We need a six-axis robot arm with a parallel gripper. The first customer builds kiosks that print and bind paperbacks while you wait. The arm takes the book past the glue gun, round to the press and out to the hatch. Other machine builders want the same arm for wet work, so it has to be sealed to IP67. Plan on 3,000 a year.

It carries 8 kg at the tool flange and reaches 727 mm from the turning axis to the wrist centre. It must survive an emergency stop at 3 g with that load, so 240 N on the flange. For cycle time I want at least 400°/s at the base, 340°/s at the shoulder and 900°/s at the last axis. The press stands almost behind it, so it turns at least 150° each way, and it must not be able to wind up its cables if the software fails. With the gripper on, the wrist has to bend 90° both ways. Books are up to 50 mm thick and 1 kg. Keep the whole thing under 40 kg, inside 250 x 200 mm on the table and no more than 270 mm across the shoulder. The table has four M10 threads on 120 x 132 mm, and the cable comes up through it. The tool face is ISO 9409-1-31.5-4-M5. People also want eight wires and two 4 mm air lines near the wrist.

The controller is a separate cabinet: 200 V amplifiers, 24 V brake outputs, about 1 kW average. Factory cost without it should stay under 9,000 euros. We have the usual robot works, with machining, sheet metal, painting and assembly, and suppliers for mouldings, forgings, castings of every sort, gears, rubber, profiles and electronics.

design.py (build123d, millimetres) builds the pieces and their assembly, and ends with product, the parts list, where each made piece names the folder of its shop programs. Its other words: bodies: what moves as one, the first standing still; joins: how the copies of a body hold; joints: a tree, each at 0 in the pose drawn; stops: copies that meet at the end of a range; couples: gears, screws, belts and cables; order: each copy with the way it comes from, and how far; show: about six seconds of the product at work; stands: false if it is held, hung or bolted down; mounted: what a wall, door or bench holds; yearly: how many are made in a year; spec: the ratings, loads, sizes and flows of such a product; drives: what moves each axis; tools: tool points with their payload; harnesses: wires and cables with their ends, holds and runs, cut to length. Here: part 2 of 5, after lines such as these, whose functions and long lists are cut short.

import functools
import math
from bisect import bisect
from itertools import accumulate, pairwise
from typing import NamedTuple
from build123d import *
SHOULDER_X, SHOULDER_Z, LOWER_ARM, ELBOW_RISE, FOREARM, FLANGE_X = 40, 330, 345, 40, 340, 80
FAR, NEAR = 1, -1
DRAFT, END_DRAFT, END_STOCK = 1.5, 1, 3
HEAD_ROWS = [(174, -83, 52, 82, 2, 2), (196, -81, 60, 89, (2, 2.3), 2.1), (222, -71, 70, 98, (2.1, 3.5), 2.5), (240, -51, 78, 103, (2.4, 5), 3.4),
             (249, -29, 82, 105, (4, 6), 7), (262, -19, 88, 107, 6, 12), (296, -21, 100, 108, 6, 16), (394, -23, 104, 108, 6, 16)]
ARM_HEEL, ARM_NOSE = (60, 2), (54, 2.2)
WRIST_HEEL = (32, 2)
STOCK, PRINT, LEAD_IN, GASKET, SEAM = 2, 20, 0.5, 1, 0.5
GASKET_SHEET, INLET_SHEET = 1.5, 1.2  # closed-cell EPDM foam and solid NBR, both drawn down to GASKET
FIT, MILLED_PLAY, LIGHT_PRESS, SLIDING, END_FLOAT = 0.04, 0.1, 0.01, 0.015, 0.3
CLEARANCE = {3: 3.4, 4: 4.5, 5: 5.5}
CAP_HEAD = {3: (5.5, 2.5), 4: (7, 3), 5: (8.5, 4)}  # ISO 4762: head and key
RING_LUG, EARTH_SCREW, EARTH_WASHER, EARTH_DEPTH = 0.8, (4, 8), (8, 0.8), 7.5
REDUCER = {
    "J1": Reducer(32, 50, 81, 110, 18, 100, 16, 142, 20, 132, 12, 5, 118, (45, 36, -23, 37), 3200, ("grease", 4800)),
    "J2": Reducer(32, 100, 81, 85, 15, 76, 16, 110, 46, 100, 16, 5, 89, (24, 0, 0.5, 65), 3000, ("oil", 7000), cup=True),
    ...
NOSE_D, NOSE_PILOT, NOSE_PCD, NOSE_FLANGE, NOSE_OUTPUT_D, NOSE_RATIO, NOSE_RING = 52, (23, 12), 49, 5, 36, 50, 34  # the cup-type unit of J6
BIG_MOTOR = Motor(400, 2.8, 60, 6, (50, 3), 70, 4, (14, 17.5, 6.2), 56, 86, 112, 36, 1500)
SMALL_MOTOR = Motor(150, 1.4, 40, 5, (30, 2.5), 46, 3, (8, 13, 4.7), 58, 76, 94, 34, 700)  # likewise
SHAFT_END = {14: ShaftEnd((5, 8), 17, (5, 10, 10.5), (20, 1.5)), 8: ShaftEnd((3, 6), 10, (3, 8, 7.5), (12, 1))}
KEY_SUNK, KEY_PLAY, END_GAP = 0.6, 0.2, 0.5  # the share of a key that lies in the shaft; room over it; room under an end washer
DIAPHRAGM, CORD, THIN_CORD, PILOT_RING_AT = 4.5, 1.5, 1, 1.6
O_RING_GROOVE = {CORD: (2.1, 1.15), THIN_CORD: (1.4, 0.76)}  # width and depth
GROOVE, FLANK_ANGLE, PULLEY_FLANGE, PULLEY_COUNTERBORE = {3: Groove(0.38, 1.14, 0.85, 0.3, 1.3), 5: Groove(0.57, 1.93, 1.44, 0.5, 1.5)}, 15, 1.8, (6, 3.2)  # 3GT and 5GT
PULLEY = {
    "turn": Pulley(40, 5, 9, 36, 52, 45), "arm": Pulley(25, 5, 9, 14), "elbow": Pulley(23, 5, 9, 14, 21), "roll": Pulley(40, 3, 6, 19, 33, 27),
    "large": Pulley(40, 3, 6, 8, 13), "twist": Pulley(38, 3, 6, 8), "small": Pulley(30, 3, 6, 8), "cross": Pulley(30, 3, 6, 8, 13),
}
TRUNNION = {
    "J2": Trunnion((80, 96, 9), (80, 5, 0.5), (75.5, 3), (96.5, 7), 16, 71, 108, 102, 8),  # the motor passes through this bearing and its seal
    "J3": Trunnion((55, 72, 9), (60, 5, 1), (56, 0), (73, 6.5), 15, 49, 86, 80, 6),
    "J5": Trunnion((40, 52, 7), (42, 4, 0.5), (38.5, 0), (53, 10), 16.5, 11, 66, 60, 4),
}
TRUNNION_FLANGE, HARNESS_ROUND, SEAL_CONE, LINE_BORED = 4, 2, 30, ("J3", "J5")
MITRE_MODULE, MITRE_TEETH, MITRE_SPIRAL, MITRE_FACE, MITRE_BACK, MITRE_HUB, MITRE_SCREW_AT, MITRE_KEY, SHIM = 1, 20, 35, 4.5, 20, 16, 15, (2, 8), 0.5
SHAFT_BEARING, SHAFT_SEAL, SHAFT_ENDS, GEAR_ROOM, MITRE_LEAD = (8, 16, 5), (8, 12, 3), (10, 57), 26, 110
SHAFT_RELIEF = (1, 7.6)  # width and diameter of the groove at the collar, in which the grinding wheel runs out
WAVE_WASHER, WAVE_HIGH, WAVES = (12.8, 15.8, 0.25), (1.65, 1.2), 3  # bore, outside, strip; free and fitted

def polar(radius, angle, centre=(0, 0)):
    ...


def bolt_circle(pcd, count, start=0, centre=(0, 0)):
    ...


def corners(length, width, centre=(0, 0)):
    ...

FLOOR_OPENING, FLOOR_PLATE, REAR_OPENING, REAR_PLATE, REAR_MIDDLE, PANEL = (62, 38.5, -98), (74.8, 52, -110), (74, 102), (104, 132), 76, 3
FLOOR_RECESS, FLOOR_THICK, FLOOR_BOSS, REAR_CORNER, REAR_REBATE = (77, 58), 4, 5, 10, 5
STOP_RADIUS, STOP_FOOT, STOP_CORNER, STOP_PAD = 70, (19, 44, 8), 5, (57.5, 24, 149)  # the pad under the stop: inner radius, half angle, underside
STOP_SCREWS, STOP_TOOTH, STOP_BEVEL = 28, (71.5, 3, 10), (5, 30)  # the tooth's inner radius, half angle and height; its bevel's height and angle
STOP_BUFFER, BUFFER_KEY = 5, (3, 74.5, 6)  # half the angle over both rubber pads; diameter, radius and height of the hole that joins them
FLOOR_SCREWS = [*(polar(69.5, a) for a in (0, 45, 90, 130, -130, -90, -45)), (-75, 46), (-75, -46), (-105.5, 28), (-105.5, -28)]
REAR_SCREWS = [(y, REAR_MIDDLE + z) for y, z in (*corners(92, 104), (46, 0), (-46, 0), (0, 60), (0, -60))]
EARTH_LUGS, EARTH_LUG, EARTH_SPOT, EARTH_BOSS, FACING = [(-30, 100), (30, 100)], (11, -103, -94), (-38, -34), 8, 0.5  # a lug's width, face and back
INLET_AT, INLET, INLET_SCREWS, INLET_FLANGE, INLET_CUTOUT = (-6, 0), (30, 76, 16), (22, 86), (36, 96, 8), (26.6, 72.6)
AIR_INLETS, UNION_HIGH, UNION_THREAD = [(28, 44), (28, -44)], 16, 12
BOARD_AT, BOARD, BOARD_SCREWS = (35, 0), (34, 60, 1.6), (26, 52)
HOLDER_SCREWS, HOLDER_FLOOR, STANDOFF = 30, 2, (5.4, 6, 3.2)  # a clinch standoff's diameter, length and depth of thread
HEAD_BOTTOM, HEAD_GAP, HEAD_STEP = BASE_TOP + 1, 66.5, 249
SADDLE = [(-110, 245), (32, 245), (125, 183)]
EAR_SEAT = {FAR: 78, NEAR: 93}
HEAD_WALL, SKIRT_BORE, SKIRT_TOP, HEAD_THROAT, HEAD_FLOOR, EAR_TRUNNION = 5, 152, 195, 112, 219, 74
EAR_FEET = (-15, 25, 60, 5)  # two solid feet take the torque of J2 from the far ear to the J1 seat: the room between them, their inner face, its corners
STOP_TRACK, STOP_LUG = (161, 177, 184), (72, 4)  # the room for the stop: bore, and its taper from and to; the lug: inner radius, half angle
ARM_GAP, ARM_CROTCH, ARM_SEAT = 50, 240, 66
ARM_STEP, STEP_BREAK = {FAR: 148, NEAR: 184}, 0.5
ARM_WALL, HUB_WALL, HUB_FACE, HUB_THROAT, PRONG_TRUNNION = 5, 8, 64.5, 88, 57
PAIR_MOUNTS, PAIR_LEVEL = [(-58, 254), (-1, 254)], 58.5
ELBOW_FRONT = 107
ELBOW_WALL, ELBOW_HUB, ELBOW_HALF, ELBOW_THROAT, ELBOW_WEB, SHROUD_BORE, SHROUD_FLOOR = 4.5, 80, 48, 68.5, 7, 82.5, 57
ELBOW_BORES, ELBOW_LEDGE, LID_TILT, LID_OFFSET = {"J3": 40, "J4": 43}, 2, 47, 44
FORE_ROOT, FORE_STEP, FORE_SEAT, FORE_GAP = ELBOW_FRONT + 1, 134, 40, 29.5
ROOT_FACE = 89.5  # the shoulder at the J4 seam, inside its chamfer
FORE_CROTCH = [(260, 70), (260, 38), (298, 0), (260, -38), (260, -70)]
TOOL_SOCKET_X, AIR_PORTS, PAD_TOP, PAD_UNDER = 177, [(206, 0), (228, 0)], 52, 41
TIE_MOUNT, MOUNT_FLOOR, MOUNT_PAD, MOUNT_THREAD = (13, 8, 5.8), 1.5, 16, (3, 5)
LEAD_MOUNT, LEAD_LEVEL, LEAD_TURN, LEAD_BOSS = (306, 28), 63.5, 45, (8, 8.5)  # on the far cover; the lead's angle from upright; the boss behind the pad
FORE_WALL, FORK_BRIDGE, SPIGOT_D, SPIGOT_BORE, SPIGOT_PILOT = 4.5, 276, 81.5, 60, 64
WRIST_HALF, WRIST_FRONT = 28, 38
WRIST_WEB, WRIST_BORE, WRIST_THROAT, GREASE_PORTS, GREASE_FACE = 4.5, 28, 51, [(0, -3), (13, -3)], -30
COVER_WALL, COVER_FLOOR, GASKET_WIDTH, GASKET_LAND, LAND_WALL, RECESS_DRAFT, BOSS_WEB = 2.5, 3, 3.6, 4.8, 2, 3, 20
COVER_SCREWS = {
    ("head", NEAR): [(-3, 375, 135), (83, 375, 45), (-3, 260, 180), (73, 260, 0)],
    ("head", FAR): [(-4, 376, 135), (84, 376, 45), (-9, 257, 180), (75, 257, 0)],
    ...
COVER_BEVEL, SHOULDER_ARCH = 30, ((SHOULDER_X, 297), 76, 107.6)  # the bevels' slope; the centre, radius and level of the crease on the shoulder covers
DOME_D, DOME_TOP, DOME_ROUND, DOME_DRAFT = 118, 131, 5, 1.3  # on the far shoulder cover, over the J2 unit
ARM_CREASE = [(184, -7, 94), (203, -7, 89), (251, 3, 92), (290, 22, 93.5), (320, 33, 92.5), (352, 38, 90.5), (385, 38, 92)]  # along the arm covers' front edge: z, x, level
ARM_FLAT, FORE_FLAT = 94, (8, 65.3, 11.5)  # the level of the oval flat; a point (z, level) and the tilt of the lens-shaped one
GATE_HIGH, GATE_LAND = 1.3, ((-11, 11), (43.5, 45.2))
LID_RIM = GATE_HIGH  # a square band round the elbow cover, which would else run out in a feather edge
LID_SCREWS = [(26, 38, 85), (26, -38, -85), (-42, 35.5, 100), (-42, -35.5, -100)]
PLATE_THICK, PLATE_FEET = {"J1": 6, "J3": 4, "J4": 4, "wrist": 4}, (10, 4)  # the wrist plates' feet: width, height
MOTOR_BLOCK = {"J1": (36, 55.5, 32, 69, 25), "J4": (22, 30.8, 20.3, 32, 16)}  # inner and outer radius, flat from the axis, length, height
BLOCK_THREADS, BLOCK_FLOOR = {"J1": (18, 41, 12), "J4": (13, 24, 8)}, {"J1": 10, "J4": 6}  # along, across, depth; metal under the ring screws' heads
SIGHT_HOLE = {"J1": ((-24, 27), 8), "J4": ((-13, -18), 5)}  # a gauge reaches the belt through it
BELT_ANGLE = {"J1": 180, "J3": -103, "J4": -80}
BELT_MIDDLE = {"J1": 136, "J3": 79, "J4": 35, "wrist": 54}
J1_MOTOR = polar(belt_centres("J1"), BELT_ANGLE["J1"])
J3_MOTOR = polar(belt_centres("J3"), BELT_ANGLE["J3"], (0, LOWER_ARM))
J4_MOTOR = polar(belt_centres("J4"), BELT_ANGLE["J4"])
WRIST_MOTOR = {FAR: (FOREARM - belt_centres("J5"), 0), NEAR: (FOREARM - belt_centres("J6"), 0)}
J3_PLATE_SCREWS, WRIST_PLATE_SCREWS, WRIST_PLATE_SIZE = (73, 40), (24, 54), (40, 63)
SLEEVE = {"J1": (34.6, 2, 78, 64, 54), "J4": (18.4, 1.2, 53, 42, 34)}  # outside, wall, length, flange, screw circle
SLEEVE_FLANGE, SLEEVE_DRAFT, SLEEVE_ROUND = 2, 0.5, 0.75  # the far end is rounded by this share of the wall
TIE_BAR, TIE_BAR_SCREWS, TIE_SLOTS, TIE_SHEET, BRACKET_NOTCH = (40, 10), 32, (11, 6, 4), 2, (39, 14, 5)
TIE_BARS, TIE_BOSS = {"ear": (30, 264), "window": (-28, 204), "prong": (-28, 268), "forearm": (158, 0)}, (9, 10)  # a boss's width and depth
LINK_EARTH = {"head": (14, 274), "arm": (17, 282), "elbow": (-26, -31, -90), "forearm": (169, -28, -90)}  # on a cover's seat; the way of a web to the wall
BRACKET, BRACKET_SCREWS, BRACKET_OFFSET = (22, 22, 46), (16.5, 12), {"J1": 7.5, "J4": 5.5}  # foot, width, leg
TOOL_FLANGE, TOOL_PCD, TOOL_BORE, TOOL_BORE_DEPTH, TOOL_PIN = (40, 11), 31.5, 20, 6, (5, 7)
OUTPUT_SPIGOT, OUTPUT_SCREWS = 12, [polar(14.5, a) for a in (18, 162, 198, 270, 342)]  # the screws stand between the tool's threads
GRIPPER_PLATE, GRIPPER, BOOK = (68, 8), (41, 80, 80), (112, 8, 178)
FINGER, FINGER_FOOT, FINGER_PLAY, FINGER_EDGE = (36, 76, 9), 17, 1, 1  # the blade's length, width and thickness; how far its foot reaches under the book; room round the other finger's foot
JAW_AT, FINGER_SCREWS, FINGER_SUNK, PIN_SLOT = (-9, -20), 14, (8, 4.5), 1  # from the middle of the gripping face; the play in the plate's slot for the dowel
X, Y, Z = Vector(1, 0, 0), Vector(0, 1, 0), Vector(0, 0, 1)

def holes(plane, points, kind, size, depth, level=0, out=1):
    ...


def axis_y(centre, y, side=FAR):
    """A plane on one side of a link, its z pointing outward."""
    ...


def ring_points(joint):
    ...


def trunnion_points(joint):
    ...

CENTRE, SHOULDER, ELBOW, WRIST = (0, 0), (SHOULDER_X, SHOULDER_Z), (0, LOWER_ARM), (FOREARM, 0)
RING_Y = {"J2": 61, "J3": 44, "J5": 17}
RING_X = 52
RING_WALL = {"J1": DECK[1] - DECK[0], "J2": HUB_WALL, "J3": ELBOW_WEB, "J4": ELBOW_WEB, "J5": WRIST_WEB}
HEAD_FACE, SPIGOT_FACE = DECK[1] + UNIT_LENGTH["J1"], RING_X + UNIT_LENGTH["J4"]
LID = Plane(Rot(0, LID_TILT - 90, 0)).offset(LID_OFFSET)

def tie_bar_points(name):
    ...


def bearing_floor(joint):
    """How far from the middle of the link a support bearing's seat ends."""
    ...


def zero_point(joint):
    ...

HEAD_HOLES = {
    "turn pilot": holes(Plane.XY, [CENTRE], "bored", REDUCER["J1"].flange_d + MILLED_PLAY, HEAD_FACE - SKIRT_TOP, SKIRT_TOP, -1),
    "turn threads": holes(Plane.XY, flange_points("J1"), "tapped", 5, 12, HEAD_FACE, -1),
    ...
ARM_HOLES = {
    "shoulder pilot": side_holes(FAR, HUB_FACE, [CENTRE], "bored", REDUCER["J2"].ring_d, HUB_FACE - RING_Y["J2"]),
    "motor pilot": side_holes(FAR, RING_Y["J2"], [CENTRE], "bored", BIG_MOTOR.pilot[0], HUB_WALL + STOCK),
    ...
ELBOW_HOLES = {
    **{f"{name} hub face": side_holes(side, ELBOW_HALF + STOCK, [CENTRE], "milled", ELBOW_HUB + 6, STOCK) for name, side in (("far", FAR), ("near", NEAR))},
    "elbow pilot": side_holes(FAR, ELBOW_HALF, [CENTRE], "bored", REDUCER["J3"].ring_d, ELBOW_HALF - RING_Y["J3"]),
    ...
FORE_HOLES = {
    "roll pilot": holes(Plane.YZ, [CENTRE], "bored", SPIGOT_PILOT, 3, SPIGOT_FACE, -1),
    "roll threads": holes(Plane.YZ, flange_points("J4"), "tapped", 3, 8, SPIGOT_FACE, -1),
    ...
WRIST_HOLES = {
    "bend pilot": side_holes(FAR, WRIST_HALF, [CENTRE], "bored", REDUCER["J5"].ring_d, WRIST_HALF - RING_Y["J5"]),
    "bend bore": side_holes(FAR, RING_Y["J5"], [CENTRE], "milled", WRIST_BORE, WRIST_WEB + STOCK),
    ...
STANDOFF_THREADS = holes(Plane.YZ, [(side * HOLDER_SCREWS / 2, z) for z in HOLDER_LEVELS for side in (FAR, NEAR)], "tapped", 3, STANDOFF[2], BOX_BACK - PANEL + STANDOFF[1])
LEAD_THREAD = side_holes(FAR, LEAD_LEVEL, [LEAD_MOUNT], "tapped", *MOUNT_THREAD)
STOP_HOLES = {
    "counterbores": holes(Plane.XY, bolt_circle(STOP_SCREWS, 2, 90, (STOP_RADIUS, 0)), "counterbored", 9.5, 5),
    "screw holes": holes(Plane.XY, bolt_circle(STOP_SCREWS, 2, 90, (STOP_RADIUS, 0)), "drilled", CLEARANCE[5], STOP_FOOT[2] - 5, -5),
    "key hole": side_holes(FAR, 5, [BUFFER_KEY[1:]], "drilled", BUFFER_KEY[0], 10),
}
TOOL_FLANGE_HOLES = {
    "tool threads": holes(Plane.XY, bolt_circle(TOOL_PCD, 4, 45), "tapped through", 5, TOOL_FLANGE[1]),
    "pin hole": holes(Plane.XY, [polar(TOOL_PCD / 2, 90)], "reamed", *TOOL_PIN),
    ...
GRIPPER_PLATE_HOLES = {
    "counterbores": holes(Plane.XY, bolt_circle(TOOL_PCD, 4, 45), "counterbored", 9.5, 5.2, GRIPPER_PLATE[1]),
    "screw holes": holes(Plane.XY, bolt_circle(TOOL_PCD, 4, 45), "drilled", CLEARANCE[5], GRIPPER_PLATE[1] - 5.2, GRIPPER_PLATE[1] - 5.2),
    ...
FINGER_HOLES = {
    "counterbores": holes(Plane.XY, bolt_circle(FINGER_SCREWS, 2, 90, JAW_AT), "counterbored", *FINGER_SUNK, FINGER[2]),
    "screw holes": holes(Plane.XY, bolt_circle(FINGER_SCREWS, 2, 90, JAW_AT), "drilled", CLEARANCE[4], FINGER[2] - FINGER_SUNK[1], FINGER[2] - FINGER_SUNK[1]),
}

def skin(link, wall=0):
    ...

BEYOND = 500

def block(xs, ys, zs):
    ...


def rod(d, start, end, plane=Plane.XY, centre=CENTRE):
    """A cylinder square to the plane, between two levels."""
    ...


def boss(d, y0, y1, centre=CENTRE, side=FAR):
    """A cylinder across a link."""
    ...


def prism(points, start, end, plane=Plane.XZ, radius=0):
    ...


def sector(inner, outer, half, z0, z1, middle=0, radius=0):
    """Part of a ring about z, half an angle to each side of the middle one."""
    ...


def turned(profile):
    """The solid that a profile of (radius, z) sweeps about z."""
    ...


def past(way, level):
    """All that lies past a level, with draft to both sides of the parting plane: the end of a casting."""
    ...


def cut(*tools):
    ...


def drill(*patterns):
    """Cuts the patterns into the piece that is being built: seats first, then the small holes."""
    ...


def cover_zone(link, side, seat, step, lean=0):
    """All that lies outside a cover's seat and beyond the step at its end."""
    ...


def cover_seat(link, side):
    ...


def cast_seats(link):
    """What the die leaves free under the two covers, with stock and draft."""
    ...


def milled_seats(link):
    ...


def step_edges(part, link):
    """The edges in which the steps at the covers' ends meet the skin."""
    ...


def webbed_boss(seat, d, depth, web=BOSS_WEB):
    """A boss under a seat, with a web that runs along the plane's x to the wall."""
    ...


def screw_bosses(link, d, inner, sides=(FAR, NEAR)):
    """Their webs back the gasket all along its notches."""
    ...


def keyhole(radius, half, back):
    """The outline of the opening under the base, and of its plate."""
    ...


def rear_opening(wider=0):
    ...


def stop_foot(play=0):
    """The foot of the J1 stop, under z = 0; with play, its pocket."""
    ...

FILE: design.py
def saddle(half, wall=0):
    """The room between the ears. Its floor falls to the front, where the lower arm folds down."""
    top = HEAD_ROWS[-1][0] + PRINT
    return prism([*((x, z - wall * (1.2 if x > 50 else 1)) for x, z in SADDLE), (SADDLE[-1][0], top), (SADDLE[0][0], top)], -half, half, radius=12)


@functools.cache
def head_outside():
    with BuildPart() as part:
        add(skin("drum"))
        add(skin("head"))
        cut(*cast_seats("head"), past(-Z, END_STOCK - HEAD_BOTTOM))
    return part.part


@functools.cache
def head_core():
    inner, rim = HEAD_GAP + HEAD_WALL, EAR_SEAT[NEAR] - LAND_WALL
    with BuildPart() as part:
        add(skin("head", HEAD_WALL))
        cut(block((-BEYOND, BEYOND), (-BEYOND, BEYOND), (0, HEAD_FLOOR)))
        add(rod(HEAD_THROAT, HEAD_FACE - 5, HEAD_FLOOR + 1))
        cut(saddle(inner, HEAD_WALL))
        cut(block((-BEYOND, BEYOND), (HEAD_GAP, BEYOND), (HEAD_STEP - HEAD_WALL - 2, BEYOND)))
        back, front, face, corner = EAR_FEET
        cut(*(prism([(x, face), (x, BEYOND), (end, BEYOND), (end, face)], 0, HEAD_STEP, Plane.XY, corner) for x, end in ((back, -BEYOND), (front, BEYOND))))
        cut(block((-BEYOND, BEYOND), (-rim, -BEYOND), (HEAD_STEP - HEAD_WALL, HEAD_STEP + GASKET_LAND)))
        cut(*screw_bosses("head", 13, HEAD_GAP, [NEAR]))
        cut(*(prism(corners(TIE_BOSS[0], z + 5 - HEAD_STEP, (x, (z + 5 + HEAD_STEP) / 2)), HEAD_GAP, BEYOND, radius=4) for x, z in (tie_bar_points("ear")[0], LINK_EARTH["head"])))
        cut(cover_zone("head", NEAR, EAR_SEAT[NEAR] + STOCK, HEAD_STEP))
        track, low, high = STOP_TRACK
        add(turned([(0, HEAD_BOTTOM - PRINT), (track / 2, HEAD_BOTTOM - PRINT), (track / 2, low), (SKIRT_BORE / 2, high), (SKIRT_BORE / 2, SKIRT_TOP), (0, SKIRT_TOP)]))
        cut(sector(STOP_LUG[0], track, STOP_LUG[1], HEAD_BOTTOM - STOCK, SKIRT_TOP))
        add(rod(REDUCER["J1"].flange_d - 2 * STOCK, SKIRT_TOP, HEAD_FACE - STOCK))
        cut(boss(TRUNNION["J2"].flange_d + 12, HEAD_GAP, EAR_TRUNNION + STOCK, SHOULDER, NEAR))
        add(boss(TRUNNION["J2"].pilot[0] - 2 * STOCK, HEAD_GAP - 1, rim, SHOULDER, NEAR))
        add(boss(REDUCER["J2"].ring_d - 2, HEAD_GAP - 1, EAR_SEAT[FAR] + STOCK, SHOULDER))
        add(saddle(HEAD_GAP))
    return part.part


def make_turning_head():
    with BuildPart() as part:
        add(head_outside())
        cut(head_core())
        cut(*milled_seats("head"), rod(BEYOND, 0, HEAD_BOTTOM))
        drill(*HEAD_HOLES.values())
    return part.part


def arm_fork(wall=0):
    return prism(corners(2 * (ARM_GAP + wall), 200, (0, ARM_CROTCH - wall + 100)), -110, 85, Plane.YZ, 6 + wall)


@functools.cache
def arm_outside():
    with BuildPart() as part:
        add(skin("arm"))
        cut(*cast_seats("arm"), past(-Z, ARM_HEEL[0] - 0.5))
    return part.part


@functools.cache
def arm_core():
    motor_x = J3_MOTOR[0]
    window, seat = BIG_MOTOR.square / 2 + 2, ARM_SEAT + STOCK
    with BuildPart() as part:
        add(skin("arm", ARM_WALL))
        cut(arm_fork(ARM_WALL + 1))
        for side in (FAR, NEAR):
            cut(block((-BEYOND, BEYOND), (side * (ARM_SEAT - LAND_WALL), side * BEYOND), (ARM_STEP[side] - ARM_WALL + 1, ARM_STEP[side] + GASKET_LAND)))
            cut(cover_zone("arm", side, seat, ARM_STEP[side]))
            cut(block((motor_x + side * window, side * BEYOND), (ARM_SEAT - 14, BEYOND), (ARM_STEP[FAR] + 2, ARM_CROTCH + 5)))
        cut(boss(REDUCER["J3"].flange_d + 9, -BEYOND, BEYOND, ELBOW))
        cut(rod(BEYOND, LOWER_ARM - 12, BEYOND))
        cut(*screw_bosses("arm", 13, ARM_GAP + 3), *(boss(TIE_BOSS[0], ARM_GAP, BEYOND, spot, NEAR) for spot in (*tie_bar_points("prong"), LINK_EARTH["arm"])))
        cut(boss(100, RING_Y["J2"] - HUB_WALL - STOCK, BEYOND), boss(105, bearing_floor("J2") - 3, BEYOND, side=NEAR))
        cut(boss(9, HUB_FACE - 10, BEYOND, zero_point("J2"), NEAR), *(boss(MOUNT_PAD, ARM_GAP, PAIR_LEVEL, spot, NEAR) for spot in PAIR_MOUNTS))
        cut(*(webbed_boss(seat, *TIE_BOSS) for seat in screw_seats("arm", NEAR, [(*spot, -90) for spot in tie_bar_points("window")])))
        add([boss(HUB_THROAT, 40, HUB_FACE + STOCK, side=NEAR), boss(BIG_MOTOR.pilot[0] - 2 * STOCK, 40, HUB_FACE + STOCK)])
        add([boss(REDUCER["J3"].ring_d - 2, -seat, seat, ELBOW), arm_fork()])
        add([boss(TRUNNION["J3"].flange_d - 2 * STOCK, PRONG_TRUNNION + 3, seat, ELBOW, side) for side in (FAR, NEAR)])
    return part.part


def make_lower_arm():
    with BuildPart() as part:
        add(arm_outside())
        cut(arm_core())
        cut(*milled_seats("arm"))
        chamfer(step_edges(part, "arm"), STEP_BREAK)
        drill(*ARM_HOLES.values())
    return part.part


def lid_zone(level):
    return rod(BEYOND, level, BEYOND, LID)


@functools.cache
def elbow_outside():
    half = ELBOW_HALF + STOCK
    with BuildPart() as part:
        add(skin("elbow"))
        add([Solid.make_cone(ELBOW_HUB / 2 + 1, ELBOW_HUB / 2, half - 10, axis_y(CENTRE, 10, side)) for side in (FAR, NEAR)])
        cut(past(LID.z_dir, LID_OFFSET + STOCK))
        cut(past(X, ELBOW_FRONT + STOCK))
    return part.part


@functools.cache
def elbow_core():
    roll, half = Plane.YZ.shift_origin((0, 0, ELBOW_RISE)), ELBOW_HALF + STOCK
    with BuildPart() as part:
        add(skin("elbow", ELBOW_WALL))
        cut(lid_zone(-1.5))
        extrude(part.faces().filter_by(GeomType.PLANE).sort_by(Axis.X)[0], 14)
        cut(rod(BEYOND, RING_X - ELBOW_WEB - STOCK, BEYOND, roll))
        cut(boss(ELBOW_HUB - 2, RING_Y["J3"] - ELBOW_WEB - STOCK, BEYOND), boss(ELBOW_HUB + 1, bearing_floor("J3") - ELBOW_LEDGE, BEYOND, side=NEAR))
        cut(boss(9, ELBOW_HALF - 9, BEYOND, zero_point("J3"), NEAR))
        cut(*(webbed_boss(seat, 10, 12) for seat in screw_seats("elbow", None, [*LID_SCREWS, LINK_EARTH["elbow"]])))
        add([boss(ELBOW_BORES["J3"] - 2 * STOCK, 20, half), boss(ELBOW_THROAT - 2 * STOCK, 20, half, side=NEAR)])
        add(rod(ELBOW_BORES["J4"] - 2 * STOCK, 30, ELBOW_FRONT, roll))
        add(rod(SHROUD_BORE - 2 * STOCK, SHROUD_FLOOR + STOCK, ELBOW_FRONT + PRINT, roll))
    return part.part


def make_elbow_housing():
    with BuildPart() as part:
        add(elbow_outside())
        cut(elbow_core())
        cut(lid_zone(0))
        cut(rod(BEYOND, ELBOW_FRONT, BEYOND, Plane.YZ))
        drill(*ELBOW_HOLES.values())
    return part.part


def wrist_fork(half=FORE_GAP, wall=0):
    return prism([*((x - 1.3 * wall, z) for x, z in FORE_CROTCH), (FOREARM + 65, FORE_CROTCH[-1][1]), (FOREARM + 65, FORE_CROTCH[0][1])], -half, half, radius=8)


def port_pads():
    """Place and diameter of the pads for the tool socket and the air ports."""
    return [((TOOL_SOCKET_X, 0), 24), *((spot, 18) for spot in AIR_PORTS)]


@functools.cache
def forearm_outside():
    with BuildPart() as part:
        add(skin("forearm"))
        cut(*cast_seats("forearm"), past(-X, STOCK - FORE_ROOT))
        add(rod(SPIGOT_D + 2 * STOCK, SPIGOT_FACE - 10, FORE_ROOT, Plane.YZ))
        add([Solid.make_cone(d / 2 + 4, d / 2 - 1, 9, Plane((*spot, PAD_TOP + STOCK - 9))) - past(Z, PAD_TOP + 1.5) for spot, d in port_pads()])
        cut(past(-X, STOCK - SPIGOT_FACE))
    return part.part


@functools.cache
def forearm_core():
    seat, window = FORE_SEAT + STOCK, SMALL_MOTOR.square / 2 + 2
    with BuildPart() as part:
        add(skin("forearm", FORE_WALL))
        add(block((FORE_ROOT + 6, BEYOND), (-seat, seat), (-BEYOND, BEYOND)), mode=Mode.INTERSECT)
        cut(wrist_fork(BEYOND, FORE_WALL))
        cut(rod(BEYOND, FORK_BRIDGE, BEYOND, Plane.YZ))
        for side in (FAR, NEAR):
            cut(block((FORE_STEP - FORE_WALL, FORE_STEP + GASKET_LAND), (side * (FORE_SEAT - LAND_WALL), side * BEYOND), (-BEYOND, BEYOND)))
            cut(*(prism(corners(34, 50, (WRIST_MOTOR[side][0], up * (window + 25))), -side * (FORE_SEAT - 11), -side * BEYOND, radius=4) for up in (1, -1)))
        cut(*screw_bosses("forearm", 10, FORE_SEAT - 12), webbed_boss(*screw_seats("forearm", NEAR, [LINK_EARTH["forearm"]]), 10, 12))
        rear, front = screw_seats("forearm", NEAR, [(*spot, way) for spot, way in zip(tie_bar_points("forearm"), (180, -90))])
        cut(webbed_boss(rear, *TIE_BOSS, rear.origin.X - FORE_STEP - STOCK), webbed_boss(front, *TIE_BOSS))
        cut(*(rod(d, PAD_UNDER, BEYOND, centre=spot) for spot, d in port_pads()))
        add(rod(SPIGOT_BORE, SPIGOT_FACE - PRINT, FORE_ROOT + 10, Plane.YZ))
        add([wrist_fork(), boss(REDUCER["J5"].ring_d - 3, -seat, seat, WRIST)])
    return part.part


def make_forearm():
    with BuildPart() as part:
        add(forearm_outside())
        cut(forearm_core())
        cut(*milled_seats("forearm"))
        chamfer(step_edges(part, "forearm"), STEP_BREAK)
        cut(Plane.YZ * turned([(0, 0), (60, 0), (60, FORE_ROOT + 60 - ROOT_FACE / 2), (ROOT_FACE / 2, FORE_ROOT), (SPIGOT_D / 2, FORE_ROOT), (SPIGOT_D / 2, SPIGOT_FACE), (0, SPIGOT_FACE)]))
        cut(*(rod(d + 6, PAD_TOP, PAD_TOP + STOCK, centre=spot) for spot, d in port_pads()))
        drill(*FORE_HOLES.values())
    return part.part


@functools.cache
def wrist_outside():
    with BuildPart() as part:
        add(skin("wrist"))
        cut(past(X, WRIST_FRONT + STOCK), past(-X, WRIST_HEEL[0] - 0.3))
    return part.part

@functools.cache
def wrist_core():
    with BuildPart() as part:
        add(boss(WRIST_THROAT - 2 * STOCK, -WRIST_HALF - 3, RING_Y["J5"] - WRIST_WEB - STOCK))
        add(boss(WRIST_BORE - 2 * STOCK, 0, WRIST_HALF))
        add(boss(REDUCER["J5"].ring_d - 2 * STOCK, RING_Y["J5"] + STOCK, WRIST_HALF + 3))
        add(rod(NOSE_PILOT[0] - 2 * STOCK, 0, WRIST_FRONT + PRINT, Plane.YZ))
    return part.part


def make_wrist_body():
    with BuildPart() as part:
        add(wrist_outside())
        cut(wrist_core())
        add(block((-BEYOND, WRIST_FRONT), (-WRIST_HALF, WRIST_HALF), (-BEYOND, BEYOND)), mode=Mode.INTERSECT)
        drill(*WRIST_HOLES.values())
    return part.part


# ================================================================ Die-cast covers and their gaskets, cut from the skins
def screw_seats(link, side, spots=None):
    """A plane on the casting at each screw of a cover, or at other spots of its seat, with x toward the edge."""
    if link == "elbow":
        return [Plane(LID.location * Pos(v, y) * Rot(0, 0, way)) for v, y, way in spots or LID_SCREWS]
    seat = cover_seat(link, side)[0]
    return [Plane(axis_y((x, z), seat, side).location * Rot(0, 0, -side * way)) for x, z, way in spots or COVER_SCREWS[link, side]]


def cover_screw(link):
    return 4 if link in ("head", "arm") else 3


@functools.cache
def well(d, level, opens=True):
    """A drafted pocket from that level outward: round, or a U that opens toward +x."""
    with BuildPart() as part:
        with BuildSketch(Plane.XY.offset(level)):
            SlotCenterPoint((10, 0), (0, 0), d) if opens else Circle(d / 2)
        extrude(amount=40, taper=-RECESS_DRAFT)
    return part.part


def covered(link, side, level, inset, lean=0):
    if link == "elbow":
        return lid_zone(level)
    seat, step = cover_seat(link, side)
    return cover_zone(link, side, seat + level, step + SEAM + inset, lean)


def facets(link, side, wall=0):
    """What the bevels and flats of a cover take off its skin."""
    fall, sunk, run = math.tan(math.radians(COVER_BEVEL)), wall / math.cos(math.radians(COVER_BEVEL)), 40

    def wedge(u, level):
        return [(u - run, level - sunk + run * fall), (u + run, level - sunk - run * fall), (u + run, level + run)]

    if link == "head":
        (x, z), radius, level = SHOULDER_ARCH
        return [Solid.revolve(Face(Wire.make_polygon([(x + r, side * y, z) for r, y in wedge(radius, level)])), 180, Axis((x, 0, z), -Y))]
    if link == "arm":
        bevel = Solid.make_loft([Wire.make_polygon([(u, side * y, z) for u, y in wedge(x, level)]) for z, x, level in ARM_CREASE])
        return [bevel, boss(2 * BEYOND, ARM_FLAT - wall, BEYOND, side=side)]
    if link == "forearm":
        z, level, tilt = FORE_FLAT
        return [rod(2 * BEYOND, -wall, BEYOND, Plane((0, side * level, z), X, (side * Y).rotate(Axis.X, side * tilt)))]
    return []


def lead_boss(d, start, end):
    """The pad on the far forearm cover for the tool lead's mount, or the boss behind it that keeps its thread blind. It widens from its start."""
    plane = Plane(axis_y(LEAD_MOUNT, start).origin, X, Y * (end - start))
    return Solid.make_cone(d / 2, d / 2 + abs(end - start) * math.tan(math.radians(RECESS_DRAFT)), abs(end - start), plane)


def shoulder_dome(wall=0):
    """It rises from the far shoulder cover round the J2 unit; with wall, the room inside it."""
    foot = EAR_SEAT[FAR] + GASKET + COVER_FLOOR
    with BuildPart() as part:
        with BuildSketch(axis_y(SHOULDER, foot)):
            Circle(DOME_D / 2 - wall)
        extrude(amount=DOME_TOP - wall - foot, taper=DOME_DRAFT)
        fillet(part.edges().sort_by(Axis.Y)[-1], DOME_ROUND - wall)
    return part.part


@functools.cache
def cover_outside(link, side):
    with BuildPart() as part:
        add(skin(link))
        add(covered(link, side, GASKET + (LID_RIM if link == "elbow" else 0), 0, 2), mode=Mode.INTERSECT)
        if link == "elbow":
            extrude(part.faces().filter_by(GeomType.PLANE).sort_by(SortBy.AREA)[-1], LID_RIM)
        for facet in facets(link, side):
            cut(facet)
        if (link, side) == ("forearm", FAR):
            add(lead_boss(MOUNT_PAD, LEAD_LEVEL, LEAD_LEVEL - LEAD_BOSS[1]))
        cut(*(seat * well(CAP_HEAD[cover_screw(link)][0] + 0.8, GASKET + COVER_FLOOR, (link, side) != ("arm", NEAR) or seat.x_dir.X < 0) for seat in screw_seats(link, side)))
        if (link, side) == ("head", FAR):
            add(shoulder_dome())
    return part.part


@functools.cache
def cover_inside(link, side):
    r = CLEARANCE[cover_screw(link)] / 2
    with BuildPart() as part:
        add(skin(link, COVER_WALL))
        add(covered(link, side, 0, COVER_WALL, RECESS_DRAFT), mode=Mode.INTERSECT)
        for facet in facets(link, side, COVER_WALL):
            cut(facet)
        if (link, side) == ("forearm", FAR):
            cut(lead_boss(LEAD_BOSS[0], LEAD_LEVEL - LEAD_BOSS[1], LEAD_LEVEL))
        cut(*(seat * well(CAP_HEAD[cover_screw(link)][0] + 4.2, -1) for seat in screw_seats(link, side)))
        if (link, side) == ("head", FAR):
            add(shoulder_dome(COVER_WALL))
    pins = [Solid.make_cone(r + 0.2, r, GASKET + COVER_FLOOR, seat) for seat in screw_seats(link, side)]
    return [part.solids().sort_by(SortBy.VOLUME)[-1], *pins]


def cover_feet(link, side):
    """A foot under each screw comes down on the casting, and so sets the gasket's squeeze."""
    return [rod(CAP_HEAD[cover_screw(link)][0], 0, GASKET, seat) for seat in screw_seats(link, side)]


def gate_lands(link):
    """A flat on the curved far rim of the elbow cover, where its gate is trimmed off. The other covers have a straight end for that."""
    return [LID.location * block(*GATE_LAND, (GASKET, GASKET + GATE_HIGH))] if link == "elbow" else []


def cover(link, side=None):
    with BuildPart() as part:
        add(cover_outside(link, side))
        add(cover_feet(link, side) + gate_lands(link))
        cut(*cover_inside(link, side))
    return part.part


def gasket(link, side=None):
    """A band that passes inside each foot, so that the screws lie outside the seal."""
    foot, seats = CAP_HEAD[cover_screw(link)][0], screw_seats(link, side)
    with BuildPart() as opening:
        add(skin(link, GASKET_WIDTH))
        add(covered(link, side, GASKET, GASKET_WIDTH), mode=Mode.INTERSECT)
        cut(*(seat * well(foot + 4.2, -1) for seat in seats))
    way = seats[0].z_dir
    rims = [shape.faces().filter_by(GeomType.PLANE).group_by(Axis((0, 0, 0), way))[0].sort_by(SortBy.AREA)[-1] for shape in (cover_outside(link, side), opening.part)]
    with BuildPart() as part:
        for rim, mode in zip(rims, (Mode.ADD, Mode.SUBTRACT)):
            extrude(Pos(way * -GASKET) * rim, GASKET_SHEET, dir=way, mode=mode)
        with BuildSketch(*seats) as notches:
            SlotCenterPoint((10, 0), (0, 0), foot + 0.2)
        extrude(notches.sketch, GASKET_SHEET, dir=way, mode=Mode.SUBTRACT)
    return part.part


def make_near_shoulder_cover():
    return cover("head", NEAR)


def make_far_shoulder_cover():
    return cover("head", FAR)


def make_near_arm_cover():
    return cover("arm", NEAR)


def make_far_arm_cover():
    return cover("arm", FAR)


def make_elbow_cover():
    return cover("elbow")


def make_near_forearm_cover():
    return cover("forearm", NEAR)


def make_far_forearm_cover():
    with BuildPart() as part:
        add(cover("forearm", FAR))
        drill(LEAD_THREAD)
    return part.part


def make_near_shoulder_gasket():
    return gasket("head", NEAR)


def make_far_shoulder_gasket():
    return gasket("head", FAR)


def make_near_arm_gasket():
    return gasket("arm", NEAR)


def make_far_arm_gasket():
    return gasket("arm", FAR)


def make_elbow_gasket():
    return gasket("elbow")


def make_near_forearm_gasket():
    return gasket("forearm", NEAR)


def make_far_forearm_gasket():
    return gasket("forearm", FAR)


# ================================================================ Turned and milled pieces
def spin(profile):
    """Revolves a profile of (radius, z) into the piece that is being built."""
    with BuildSketch(Plane.XZ) as half:
        Polygon(*profile, align=None)
    revolve(half.sketch, Axis.Z)


def ring_profile(bore, outside, z0, z1):
    return [(bore / 2, z0), (outside / 2, z0), (outside / 2, z1), (bore / 2, z1)]


def rim_groove(d, z, cord=CORD):
    """An O-ring groove round a pilot, as points of a profile that rises along z."""
    width, depth = O_RING_GROOVE[cord]
    return [(d / 2, z - width / 2), (d / 2 - depth, z - width / 2), (d / 2 - depth, z + width / 2), (d / 2, z + width / 2)]


def face_groove(bore, z, way):
    """An O-ring groove in a face, as points of a profile that runs outward; way leads into the metal."""
    (width, depth), r = O_RING_GROOVE[CORD], (bore + CORD) / 2
    return [(r - width / 2, z), (r - width / 2, z + way * depth), (r + width / 2, z + way * depth), (r + width / 2, z)]


def trunnion_groove(joint):
    return rim_groove(TRUNNION[joint].pilot[0] - FIT, -TRUNNION[joint].pilot[1] / 2)


def trunnion_tip(joint):
    t = TRUNNION[joint]
    return -t.shoulder - t.bearing[2] - t.entry[1]


def seal_cone(start, end, z):
    """A lead-in from one radius to another, which lifts a seal's lip without folding it."""
    return [(start, z), (end, z + (end - start) / math.tan(math.radians(SEAL_CONE)))]


def trunnion_outside(joint, groove=()):
    """From the nose to the back of the flange: the bearing's g6 seat with end float, seal track, pilot."""
    t, c = TRUNNION[joint], LEAD_IN
    seat, track, pilot, flange = (t.bearing[0] - FIT / 2) / 2, t.seal[0] / 2, (t.pilot[0] - FIT) / 2, t.flange_d / 2
    entry, step = t.entry[0] / 2, END_FLOAT - t.shoulder
    ledge = [(seat, step)] if entry > seat else []
    shoulder = [*ledge, *seal_cone(max(entry, seat), track, step), (track, -t.pilot[1])] if t.seal[0] > t.bearing[0] else [(seat, -t.pilot[1])]
    return [*seal_cone(min(entry, seat - c), seat, trunnion_tip(joint)), *shoulder,
            (pilot - c, -t.pilot[1]), (pilot, c - t.pilot[1]), *groove, (pilot, 0), (flange, 0), (flange, TRUNNION_FLANGE)]


def trunnion_inside(joint):
    """The bore from the nose to the back: rounded at both ends for the harness, or stepped for the bearings (G6), the wave washer and the seal of the wrist shaft."""
    c, back, r, tip = 0.3, TRUNNION_FLANGE, TRUNNION[joint].bore / 2, trunnion_tip(joint)
    if joint != "J5":
        return [(r, tip), (r, back)]
    seat, width, mouth = (SHAFT_BEARING[1] + SLIDING) / 2, SHAFT_BEARING[2], MITRE_BACK + SHIM - FORE_SEAT
    seal, floor = SHAFT_SEAL[1] / 2, back - width - WAVE_HIGH[1]
    seal_floor = floor - SHIM - SHAFT_SEAL[2]
    return [(GEAR_ROOM / 2, tip), (GEAR_ROOM / 2, mouth), (seat + c, mouth), (seat, mouth + c), (seat, mouth + width), (r, mouth + width),
            (r, seal_floor), (seal, seal_floor), (seal, floor - c), (seal + c, floor), (seat, floor), (seat, back - c), (seat + c, back)]


def trunnion_holes(joint):
    return holes(Plane.XY, trunnion_points(joint), "drilled", CLEARANCE[3], TRUNNION_FLANGE, TRUNNION_FLANGE)


def jacking_threads(joint):
    """Two screws in these push the trunnion out of its fork."""
    return holes(Plane.XY, bolt_circle(TRUNNION[joint].pcd, 2), "tapped through", 3, TRUNNION_FLANGE, TRUNNION_FLANGE)


def trunnion(joint):
    with BuildPart() as part:
        spin(trunnion_outside(joint, trunnion_groove(joint)) + trunnion_inside(joint)[::-1])
        if joint != "J5":
            fillet(part.edges().filter_by(GeomType.CIRCLE).group_by(SortBy.RADIUS)[0], HARNESS_ROUND)
        drill(trunnion_holes(joint), jacking_threads(joint))
    return part.part


def make_shoulder_trunnion():
    return trunnion("J2")


def make_elbow_trunnion():
    return trunnion("J3")


def make_wrist_trunnion():
    return trunnion("J5")


def tip_radius(kind):
    wheel = PULLEY[kind]
    return round(wheel.teeth * wheel.pitch / math.tau - GROOVE[wheel.pitch].pitch_line, 2)


def pulley_length(kind):
    return PULLEY_FLANGE + PULLEY[kind].belt + 1


def pulley_middle(kind):
    return (PULLEY_FLANGE + pulley_length(kind)) / 2


def pulley_outside(kind):
    tip = tip_radius(kind)
    return [(tip, pulley_length(kind)), (tip, PULLEY_FLANGE), (round(tip) + 1.5, PULLEY_FLANGE), (round(tip) + 1.5, 0)]


def pulley_inside(kind):
    r, recess, length, c = PULLEY[kind].bore / 2, PULLEY[kind].recess / 2, pulley_length(kind), 0.3
    back = [(r, PULLEY_FLANGE), (recess, PULLEY_FLANGE), (recess, c), (recess + c, 0)] if recess else [(r, c), (r + c, 0)]
    return [(r + c, length), (r, length - c), *back]


def groove_points(kind):
    """Half a groove on the x axis: the centres of its root and its tip, the foot and top of its flank, and its end on the rim."""
    form, rim = GROOVE[PULLEY[kind].pitch], tip_radius(kind)
    root, along, across = Vector(rim - form.depth + form.root_r, 0), Vector(polar(1, FLANK_ANGLE)), Vector(polar(1, FLANK_ANGLE + 90))
    beside = root + across * (form.root_r + form.tip_r)
    tip = beside + along * (math.sqrt((rim - form.tip_r) ** 2 - beside.dot(across) ** 2) - beside.dot(along))
    return [(p.X, p.Y) for p in (root, tip, root + across * form.root_r, tip - across * form.tip_r, tip.normalized() * rim)]


def pulley_holes(kind):
    (d, depth), points, top = PULLEY_COUNTERBORE, bolt_circle(PULLEY[kind].pcd, 4), pulley_length(kind)
    return {"counterbores": holes(Plane.XY, points, "counterbored", d, depth, top), "screw holes": holes(Plane.XY, points, "drilled", CLEARANCE[3], top - depth - PULLEY_FLANGE, top - depth)}


def keyway_top(d, width):
    return d / 2 + (1 - KEY_SUNK) * width + KEY_PLAY


def hub_keyway(d, width, length):
    return block((0, keyway_top(d, width)), (-width / 2, width / 2), (0, length))


def key_form(d, width, length, short=0):
    """A key along a shaft that ends at z = 0, round at its inner end; or, running out, its seat in the shaft."""
    with BuildPart() as part:
        with BuildSketch(Plane.YZ.offset(d / 2 - KEY_SUNK * width)):
            SlotOverall(2 * (length + KEY_PLAY), width, rotation=90)
            with Locations((0, -short)):
                Rectangle(2 * width, 2 * length, align=(Align.CENTER, Align.MIN), mode=Mode.SUBTRACT)
        extrude(amount=width)
    return part.part


def end_thread(d, end):
    size, _, depth = SHAFT_END[d].screw
    return holes(Plane.XY, [CENTRE], "tapped", size, depth, end)


def keyed_end(d, end):
    """Cuts the key seat and the end thread into the shaft that is being built."""
    cut(Pos(0, 0, end) * key_form(d, *SHAFT_END[d].key))
    drill(end_thread(d, end))


def pulley(kind):
    wheel, rim, (_, _, foot, top, land) = PULLEY[kind], tip_radius(kind), groove_points(kind)
    form, start = GROOVE[wheel.pitch], math.degrees(math.atan2(land[1], land[0]))
    with BuildLine() as tooth:
        Line(foot, top)
        RadiusArc(top, land, -form.tip_r)
        mirror(about=Plane.XZ)
        ThreePointArc(foot, (rim - form.depth, 0), (foot[0], -foot[1]))
        CenterArc(CENTRE, rim, start, 360 / wheel.teeth - 2 * start)
    with BuildPart() as part:
        with BuildSketch(Plane.XY.offset(PULLEY_FLANGE)):
            make_face([edge.rotate(Axis.Z, 360 * k / wheel.teeth) for k in range(wheel.teeth) for edge in tooth.edges()])
        extrude(amount=pulley_length(kind) - PULLEY_FLANGE)
        add(rod(2 * pulley_outside(kind)[-1][0], 0, PULLEY_FLANGE))
        cut(turned([(0, pulley_length(kind)), *pulley_inside(kind), (0, 0)]))
        if wheel.pcd:
            drill(*pulley_holes(kind).values())
        else:
            cut(hub_keyway(wheel.bore, SHAFT_END[wheel.bore].key[0], pulley_length(kind)))
    return part.part


def make_turn_pulley():
    return pulley("turn")


def make_arm_pulley():
    return pulley("arm")


def make_elbow_pulley():
    return pulley("elbow")


def make_roll_pulley():
    return pulley("roll")


def make_large_pulley():
    return pulley("large")


def make_twist_pulley():
    return pulley("twist")


def make_small_pulley():
    return pulley("small")


def make_cross_pulley():
    return pulley("cross")


COLLAR_SPAN = (FORE_SEAT + TRUNNION_FLANGE, BELT_MIDDLE["wrist"] + pulley_middle("cross") - pulley_length("cross"))
GEAR_END = Plane((0, 0, SHAFT_ENDS[0]), X, -Z)


def wrist_shaft_outside():
    """Gear seat, ground k5 journal for both bearings with the hardened seal track between them, collar and pulley seat."""
    (z0, z1), collar = SHAFT_ENDS, SHAFT_END[SHAFT_BEARING[0]].shoulder_d / 2
    r, journal = (SHAFT_BEARING[0] - FIT / 2) / 2, (SHAFT_BEARING[0] + LIGHT_PRESS / 2) / 2
    return [(r - LEAD_IN, z0), (r, z0 + LEAD_IN), (r, MITRE_BACK), (journal, MITRE_BACK + SHIM), (journal, COLLAR_SPAN[0]), (collar, COLLAR_SPAN[0]), (collar, COLLAR_SPAN[1]),
            (r, COLLAR_SPAN[1]), (r, z1 - LEAD_IN), (r - LEAD_IN, z1)]


def wrist_shaft_relief():
    width, d = SHAFT_RELIEF
    return ring_profile(d, SHAFT_END[SHAFT_BEARING[0]].shoulder_d, COLLAR_SPAN[0] - width, COLLAR_SPAN[0])


def make_wrist_shaft():
    with BuildPart() as part:
        spin([(0, SHAFT_ENDS[0]), *wrist_shaft_outside(), (0, SHAFT_ENDS[1])])
        cut(turned(wrist_shaft_relief()))
        cut(GEAR_END * key_form(SHAFT_BEARING[0], *MITRE_KEY))
        keyed_end(SHAFT_BEARING[0], SHAFT_ENDS[1])
    return part.part


def tool_flange_profiles():
    """Outside and bore, from the tool face back. The bore is stepped: it centres the tool in front and sits on the reducer's spigot behind."""
    r, bore, seat, back, c = TOOL_FLANGE[0] / 2, TOOL_BORE / 2, OUTPUT_SPIGOT / 2, -TOOL_FLANGE[1], LEAD_IN
    return ([(r - c, 0), (r, -c), (r, back + c), (r - c, back)],
            [(bore + 0.3, 0), (bore, -0.3), (bore, -TOOL_BORE_DEPTH), (seat, -TOOL_BORE_DEPTH), (seat, back + 0.3), (seat + 0.3, back)])


def make_tool_flange():
    outside, bore = tool_flange_profiles()
    with BuildPart() as part:
        spin(outside[::-1] + bore)
        drill(*TOOL_FLANGE_HOLES.values())
    return part.part


def gripper_plate_outside():
    spigot, r = (TOOL_BORE - FIT / 2) / 2, GRIPPER_PLATE[0] / 2
    return [(spigot - LEAD_IN, -4), (spigot, LEAD_IN - 4), (spigot, 0), (r - LEAD_IN, 0), (r, LEAD_IN), (r, GRIPPER_PLATE[1])]


def make_gripper_plate():
    outside = gripper_plate_outside()
    with BuildPart() as part:
        spin([(0, outside[0][1]), *outside, (0, outside[-1][1])])
        drill(*GRIPPER_PLATE_HOLES.values())
        with BuildSketch():  # the spigot centres the plate, so the dowel lies in a slot and only sets its angle
            with Locations((0, TOOL_PCD / 2)):
                SlotCenterToCenter(PIN_SLOT, TOOL_PIN[0] + FIT, rotation=90)
        extrude(amount=GRIPPER_PLATE[1], mode=Mode.SUBTRACT)
    return part.part


def finger_section():
    """The gripping face is x = 0."""
    (length, _, thick), c = FINGER, FINGER_EDGE
    return [(-FINGER_FOOT, 0), (thick, 0), (thick, length - c), (thick - c, length), (c, length), (0, length - 2 * c), (0, thick + c), (-c, thick), (-FINGER_FOOT, thick)]


def make_finger():
    """Half of its foot is stepped away, so that the two fingers pass each other."""
    _, width, thick = FINGER
    with BuildPart() as part:
        with BuildSketch(Plane.XZ):
            Polygon(*finger_section(), align=None)
        extrude(amount=width / 2, both=True)
        cut(block((-FINGER_FOOT, thick), (-FINGER_PLAY / 2, width), (0, thick + FINGER_EDGE + FINGER_PLAY)))
        drill(*FINGER_HOLES.values())
    return part.part


def block_places(joint):
    """The two blocks stand on the back of the ring's wall, one on each side of the belt. In the ring's own frame."""
    return [Plane((0, 0, -RING_WALL[joint]), Vector(polar(1, BELT_ANGLE[joint] + turn)), -Z) for turn in (0, 180)]


def under_block(joint, place, spot):
    return place.to_local_coords(Vector(spot)).Y > MOTOR_BLOCK[joint][2]


def block_holes(joint):
    (along, across, depth), size, high, place = BLOCK_THREADS[joint], REDUCER[joint].screw, MOTOR_BLOCK[joint][-1], block_places(joint)[0]
    points = [tuple(place.to_local_coords(Vector(p))) for p in ring_points(joint) if under_block(joint, place, p)]
    return {
        "counterbores": holes(Plane.XY, points, "counterbored", math.ceil(CAP_HEAD[size][0]), high - BLOCK_FLOOR[joint], high),
        "screw holes": holes(Plane.XY, points, "drilled", CLEARANCE[size], BLOCK_FLOOR[joint], BLOCK_FLOOR[joint]),
        "plate threads": holes(Plane.XY, [(along, across), (-along, across)], "tapped", size, depth, high),
    }


def motor_block(joint):
    """It carries a motor plate, and leads the motor's heat into the casting."""
    inner, outer, flat, length, high = MOTOR_BLOCK[joint]
    with BuildPart() as part:
        with BuildSketch():
            with Locations((0, flat)):
                Rectangle(length, outer, align=(Align.CENTER, Align.MIN))
            Circle(outer, mode=Mode.INTERSECT)
            Circle(inner, mode=Mode.SUBTRACT)
        extrude(amount=high)
        drill(*block_holes(joint).values())
    return part.part


def make_turn_motor_block():
    return motor_block("J1")


def make_roll_motor_block():
    return motor_block("J4")


# ================================================================ Moulded cable sleeves
def sleeve_profiles(joint):
    """Outside and bore, from the far end to the top of the flange. Both narrow toward the far end, for draft."""
    d, wall, length, flange, _ = SLEEVE[joint]
    r, end = d / 2, d / 2 - length * math.tan(math.radians(SLEEVE_DRAFT))
    return ([(end, -length), (r, 0), (flange / 2, 0), (flange / 2 + 0.1, SLEEVE_FLANGE)],
            [(end - wall, -length), (r - wall, 0), (r - wall + 0.6, 1.4), (r - wall + SLEEVE_FLANGE, SLEEVE_FLANGE)])


def sleeve_points(joint):
    return bolt_circle(SLEEVE[joint][4], 3, 90)


def sleeve(joint):
    outside, bore = sleeve_profiles(joint)
    with BuildPart() as part:
        spin(outside + bore[::-1])
        fillet(part.edges().group_by(Axis.Z)[0].sort_by(SortBy.RADIUS)[0], SLEEVE_ROUND * SLEEVE[joint][1])
        fillet(part.edges().filter_by(GeomType.CIRCLE).filter_by_position(Axis.Z, -FIT, FIT).sort_by(SortBy.RADIUS)[1], SLEEVE[joint][1] / 2)
        drill(holes(Plane.XY, sleeve_points(joint), "drilled", CLEARANCE[3], SLEEVE_FLANGE, SLEEVE_FLANGE))
    return part.part


def make_turn_sleeve():
    return sleeve("J1")


def make_roll_sleeve():
    return sleeve("J4")


# ================================================================ Sheet pieces
def motor_threads(motor, centre, thickness):
    return holes(Plane.XY, bolt_circle(motor.pcd, 4, 45, centre), "tapped through", motor.screw, thickness, thickness)


def bracket_threads(joint, thickness):
    points = [(BRACKET_OFFSET[joint] + BRACKET_SCREWS[0], side * BRACKET_SCREWS[1] / 2) for side in (1, -1)]
    return holes(Plane.XY, points if joint == "J1" else [p[::-1] for p in points], "tapped through", 3, thickness, thickness)


def plate_threads(joint):
    """The four threads in a pair of motor blocks, in the ring's own frame."""
    pattern = block_holes(joint)["plate threads"]
    return pattern._replace(spots=[place.from_local_coords(spot) for place in block_places(joint) for spot in pattern.spots], way=-Z)


PLATE_THREADS = {
    "J1": [motor_threads(BIG_MOTOR, J1_MOTOR, PLATE_THICK["J1"]), bracket_threads("J1", PLATE_THICK["J1"])],
    "J3": [motor_threads(BIG_MOTOR, CENTRE, PLATE_THICK["J3"])],
    "J4": [motor_threads(SMALL_MOTOR, J4_MOTOR, PLATE_THICK["J4"]), bracket_threads("J4", PLATE_THICK["J4"])],
    "wrist": [motor_threads(SMALL_MOTOR, CENTRE, PLATE_THICK["wrist"])],
}
PLATE_OUTLINE = {
    "J1": [(32, 50), (-34, 50), (-53, 32), (-91, 32), (-91, -32), (-53, -32), (-34, -50), (32, -50)],
    "J3": corners(86, 62),
    "J4": [(27, 21), (12, 28), (-12, 28), (-31, 14), (-29, -22), (-13, -36), (-13, -64), (28, -64), (32, -14)],
}
BELT_TRAVEL, PILOT_PLAY = {BIG_MOTOR: 5, SMALL_MOTOR: 3}, 0.3  # a plate slides by one pitch of its belt


def motor_plate(joint, motor, centre, slots, slot_width):
    """Its slots lie along the belt, which is tensioned by sliding the plate."""
    with BuildPart() as part:
        with BuildSketch() as plan:
            Polygon(*PLATE_OUTLINE[joint], align=None)
            fillet(plan.vertices(), 4)
            with Locations(centre):
                Circle((motor.pilot[0] + PILOT_PLAY) / 2, mode=Mode.SUBTRACT)
            with Locations(*slots):
                SlotCenterToCenter(BELT_TRAVEL[motor], slot_width, rotation=BELT_ANGLE[joint] * (-1 if joint == "J3" else 1), mode=Mode.SUBTRACT)
            if joint in SLEEVE:
                Circle(round(SLEEVE[joint][0] + BELT_TRAVEL[motor]) / 2, mode=Mode.SUBTRACT)
                with Locations(SIGHT_HOLE[joint][0]):
                    Circle(SIGHT_HOLE[joint][1] / 2, mode=Mode.SUBTRACT)
        extrude(amount=PLATE_THICK[joint])
        drill(*PLATE_THREADS[joint])
    return part.part


def make_turn_motor_plate():
    return motor_plate("J1", BIG_MOTOR, J1_MOTOR, [(p.X, p.Y) for p in plate_threads("J1").spots], CLEARANCE[5])


def make_elbow_motor_plate():
    return motor_plate("J3", BIG_MOTOR, CENTRE, corners(*J3_PLATE_SCREWS), CLEARANCE[4])


def make_roll_motor_plate():
    return motor_plate("J4", SMALL_MOTOR, J4_MOTOR, [(p.X, p.Y) for p in plate_threads("J4").spots], CLEARANCE[3])


def wrist_plate_section():
    """A channel, whose feet lead the motor's heat into the forearm."""
    half, (width, high), top = WRIST_PLATE_SIZE[1] / 2, PLATE_FEET, PLATE_THICK["wrist"]
    side = [(half - width, 0), (half - width, -high), (half, -high), (half, top)]
    return side + [(-y, z) for y, z in side[::-1]]


def make_wrist_motor_plate():
    with BuildPart() as part:
        with BuildSketch(Plane.YZ):
            Polygon(*wrist_plate_section(), align=None)
        extrude(amount=WRIST_PLATE_SIZE[0] / 2, both=True)
        with BuildSketch():
            Circle((SMALL_MOTOR.pilot[0] + PILOT_PLAY) / 2)
            with GridLocations(*WRIST_PLATE_SCREWS, 2, 2):
                SlotCenterToCenter(BELT_TRAVEL[SMALL_MOTOR], CLEARANCE[3])
        extrude(amount=BEYOND, both=True, mode=Mode.SUBTRACT)
        drill(*PLATE_THREADS["wrist"])
    return part.part


def stop_tooth(half):
    """About the J1 axis, with the base's top at z = 0. It is bevelled to clear the head's skirt."""
    (root, _, top), (high, angle), outer = STOP_TOOTH, STOP_BEVEL, STOP_RADIUS + STOP_FOOT[0] / 2 - SEAM
    with BuildPart() as part:
        add(sector(root, outer, half, 0, top))
        cut(turned([(outer, top - high), (outer + 1, top), (outer - high * math.tan(math.radians(angle)), top)]))
    return part.part


def make_turn_stop():
    with BuildPart() as part:
        add([stop_foot(), stop_tooth(STOP_TOOTH[1])])
        drill(*STOP_HOLES.values())
    return part.part


def make_stop_buffer():
    """A rubber pad on each flank of the tooth. They are vulcanised on in one piece, through its cross hole."""
    with BuildPart() as part:
        add(stop_tooth(STOP_BUFFER))
        cut(make_turn_stop())
    return part.part

def make_tie_bar():
    with BuildPart() as part:
        with BuildSketch():
            SlotOverall(*TIE_BAR)
            with GridLocations(TIE_SLOTS[0], 0, 2, 1):
                RectangleRounded(*TIE_SLOTS[1:], 1, rotation=90, mode=Mode.SUBTRACT)
            with GridLocations(TIE_BAR_SCREWS, 0, 2, 1):
                Circle(CLEARANCE[3] / 2, mode=Mode.SUBTRACT)
        extrude(amount=TIE_SHEET)
    return part.part


def make_tie_bracket():
    (foot, width, leg), t = BRACKET, TIE_SHEET
    with BuildPart() as part:
        with BuildSketch(Plane.XZ) as angle:
            Polygon((0, 0), (foot, 0), (foot, t), (t, t), (t, leg), (0, leg), align=None)
            fillet(angle.vertices().sort_by_distance((t, t, 0))[0], t)
            fillet(angle.vertices().sort_by_distance((0, 0, 0))[0], 2 * t)
        extrude(amount=width / 2, both=True)
        with BuildSketch(Plane.YZ):
            with Locations((width / 2, BRACKET_NOTCH[0]), (-width / 2, BRACKET_NOTCH[0])):
                SlotOverall(*BRACKET_NOTCH[1:])
        extrude(amount=t, mode=Mode.SUBTRACT)
        drill(holes(Plane.XY, bolt_circle(BRACKET_SCREWS[1], 2, 90, (BRACKET_SCREWS[0], 0)), "drilled", CLEARANCE[3], t, t))
    return part.part


def make_encoder_board():
    with BuildPart() as part:
        with BuildSketch():
            Rectangle(*BOARD[:2])
            with GridLocations(*BOARD_SCREWS, 2, 2):
                Circle(1.6, mode=Mode.SUBTRACT)
        extrude(amount=BOARD[2])
    return part.part


# ================================================================ What closes the base
FLOOR_BOSSES = {"board": 6.4, "earth": 9, "air": 14}
FLOOR_THREADS = {
    "board": holes(Plane.XY, corners(*BOARD_SCREWS, BOARD_AT), "tapped", 3, 5.5, FLOOR_BOSS),
    "air": holes(Plane.XY, AIR_INLETS, "tapped through", 8, FLOOR_BOSS + FLOOR_THICK, FLOOR_BOSS),
    "earth face": holes(Plane.XY, [EARTH_SPOT], "counterbored", FLOOR_BOSSES["earth"] + 2, FACING, EARTH_BOSS + FACING),
    "earth": holes(Plane.XY, [EARTH_SPOT], "tapped", EARTH_SCREW[0], EARTH_DEPTH, EARTH_BOSS),
}


def inlet_openings():
    with Locations(INLET_AT):
        RectangleRounded(*INLET_CUTOUT, 3, mode=Mode.SUBTRACT)
        with GridLocations(*INLET_SCREWS, 2, 2):
            Circle(CLEARANCE[3] / 2, mode=Mode.SUBTRACT)


def floor_casting():
    """The plate lies under z = 0. Its bosses keep the screw holes blind, and a foot at each screw sets the gasket's squeeze."""
    with BuildPart() as part:
        with BuildSketch():
            add(keyhole(*FLOOR_PLATE))
            with Locations(*FLOOR_SCREWS):
                Circle(CLEARANCE[4] / 2, mode=Mode.SUBTRACT)
            inlet_openings()
        extrude(amount=-FLOOR_THICK, taper=DRAFT)
        with BuildSketch():
            with Locations(*FLOOR_SCREWS):
                Circle(CAP_HEAD[4][0] / 2)
                Circle(CLEARANCE[4] / 2, mode=Mode.SUBTRACT)
        extrude(amount=GASKET)
        for name, d in FLOOR_BOSSES.items():
            high = EARTH_BOSS + FACING if name == "earth" else FLOOR_BOSS
            with BuildSketch():
                with Locations(*((spot.X, spot.Y) for spot in FLOOR_THREADS[name].spots)):
                    Circle(d / 2 + high * math.tan(math.radians(RECESS_DRAFT)))
            extrude(amount=high, taper=RECESS_DRAFT)
    return part.part


def make_floor_plate():
    with BuildPart() as part:
        add(floor_casting())
        drill(*FLOOR_THREADS.values())
    return part.part


def make_inlet_gasket():
    with BuildPart() as part:
        with BuildSketch():
            with Locations(INLET_AT):
                RectangleRounded(*INLET_FLANGE[:2], 3)
            inlet_openings()
        extrude(amount=INLET_SHEET)
    return part.part


def panel_gasket(opening, width):
    """A band round an opening, inside its screws."""
    with BuildPart() as part:
        with BuildSketch():
            add(opening)
            offset(amount=width)
            add(opening, mode=Mode.SUBTRACT)
        extrude(amount=GASKET_SHEET)
    return part.part


def make_floor_gasket():
    return panel_gasket(keyhole(*FLOOR_OPENING), GASKET_WIDTH)


def make_rear_gasket():
    return panel_gasket(rear_opening(), REAR_REBATE - MILLED_PLAY)


def make_rear_plate():
    with BuildPart() as part:
        with BuildSketch():
            with Locations((0, REAR_MIDDLE)):
                RectangleRounded(*REAR_PLATE, 6)
            with Locations(*REAR_SCREWS):
                Circle(CLEARANCE[4] / 2, mode=Mode.SUBTRACT)
            with Locations(*((spot.Y, spot.Z) for spot in STANDOFF_THREADS.spots)):
                Circle(STANDOFF[0] / 2, mode=Mode.SUBTRACT)
        extrude(amount=PANEL)
    return part.part


# ================================================================ Bought parts: their outsides and mountings
def key_socket(flats, top, depth):
    with BuildSketch(Plane.XY.offset(top)) as key:
        RegularPolygon(flats / 2, 6, major_radius=False)
    extrude(key.sketch, -depth, mode=Mode.SUBTRACT)
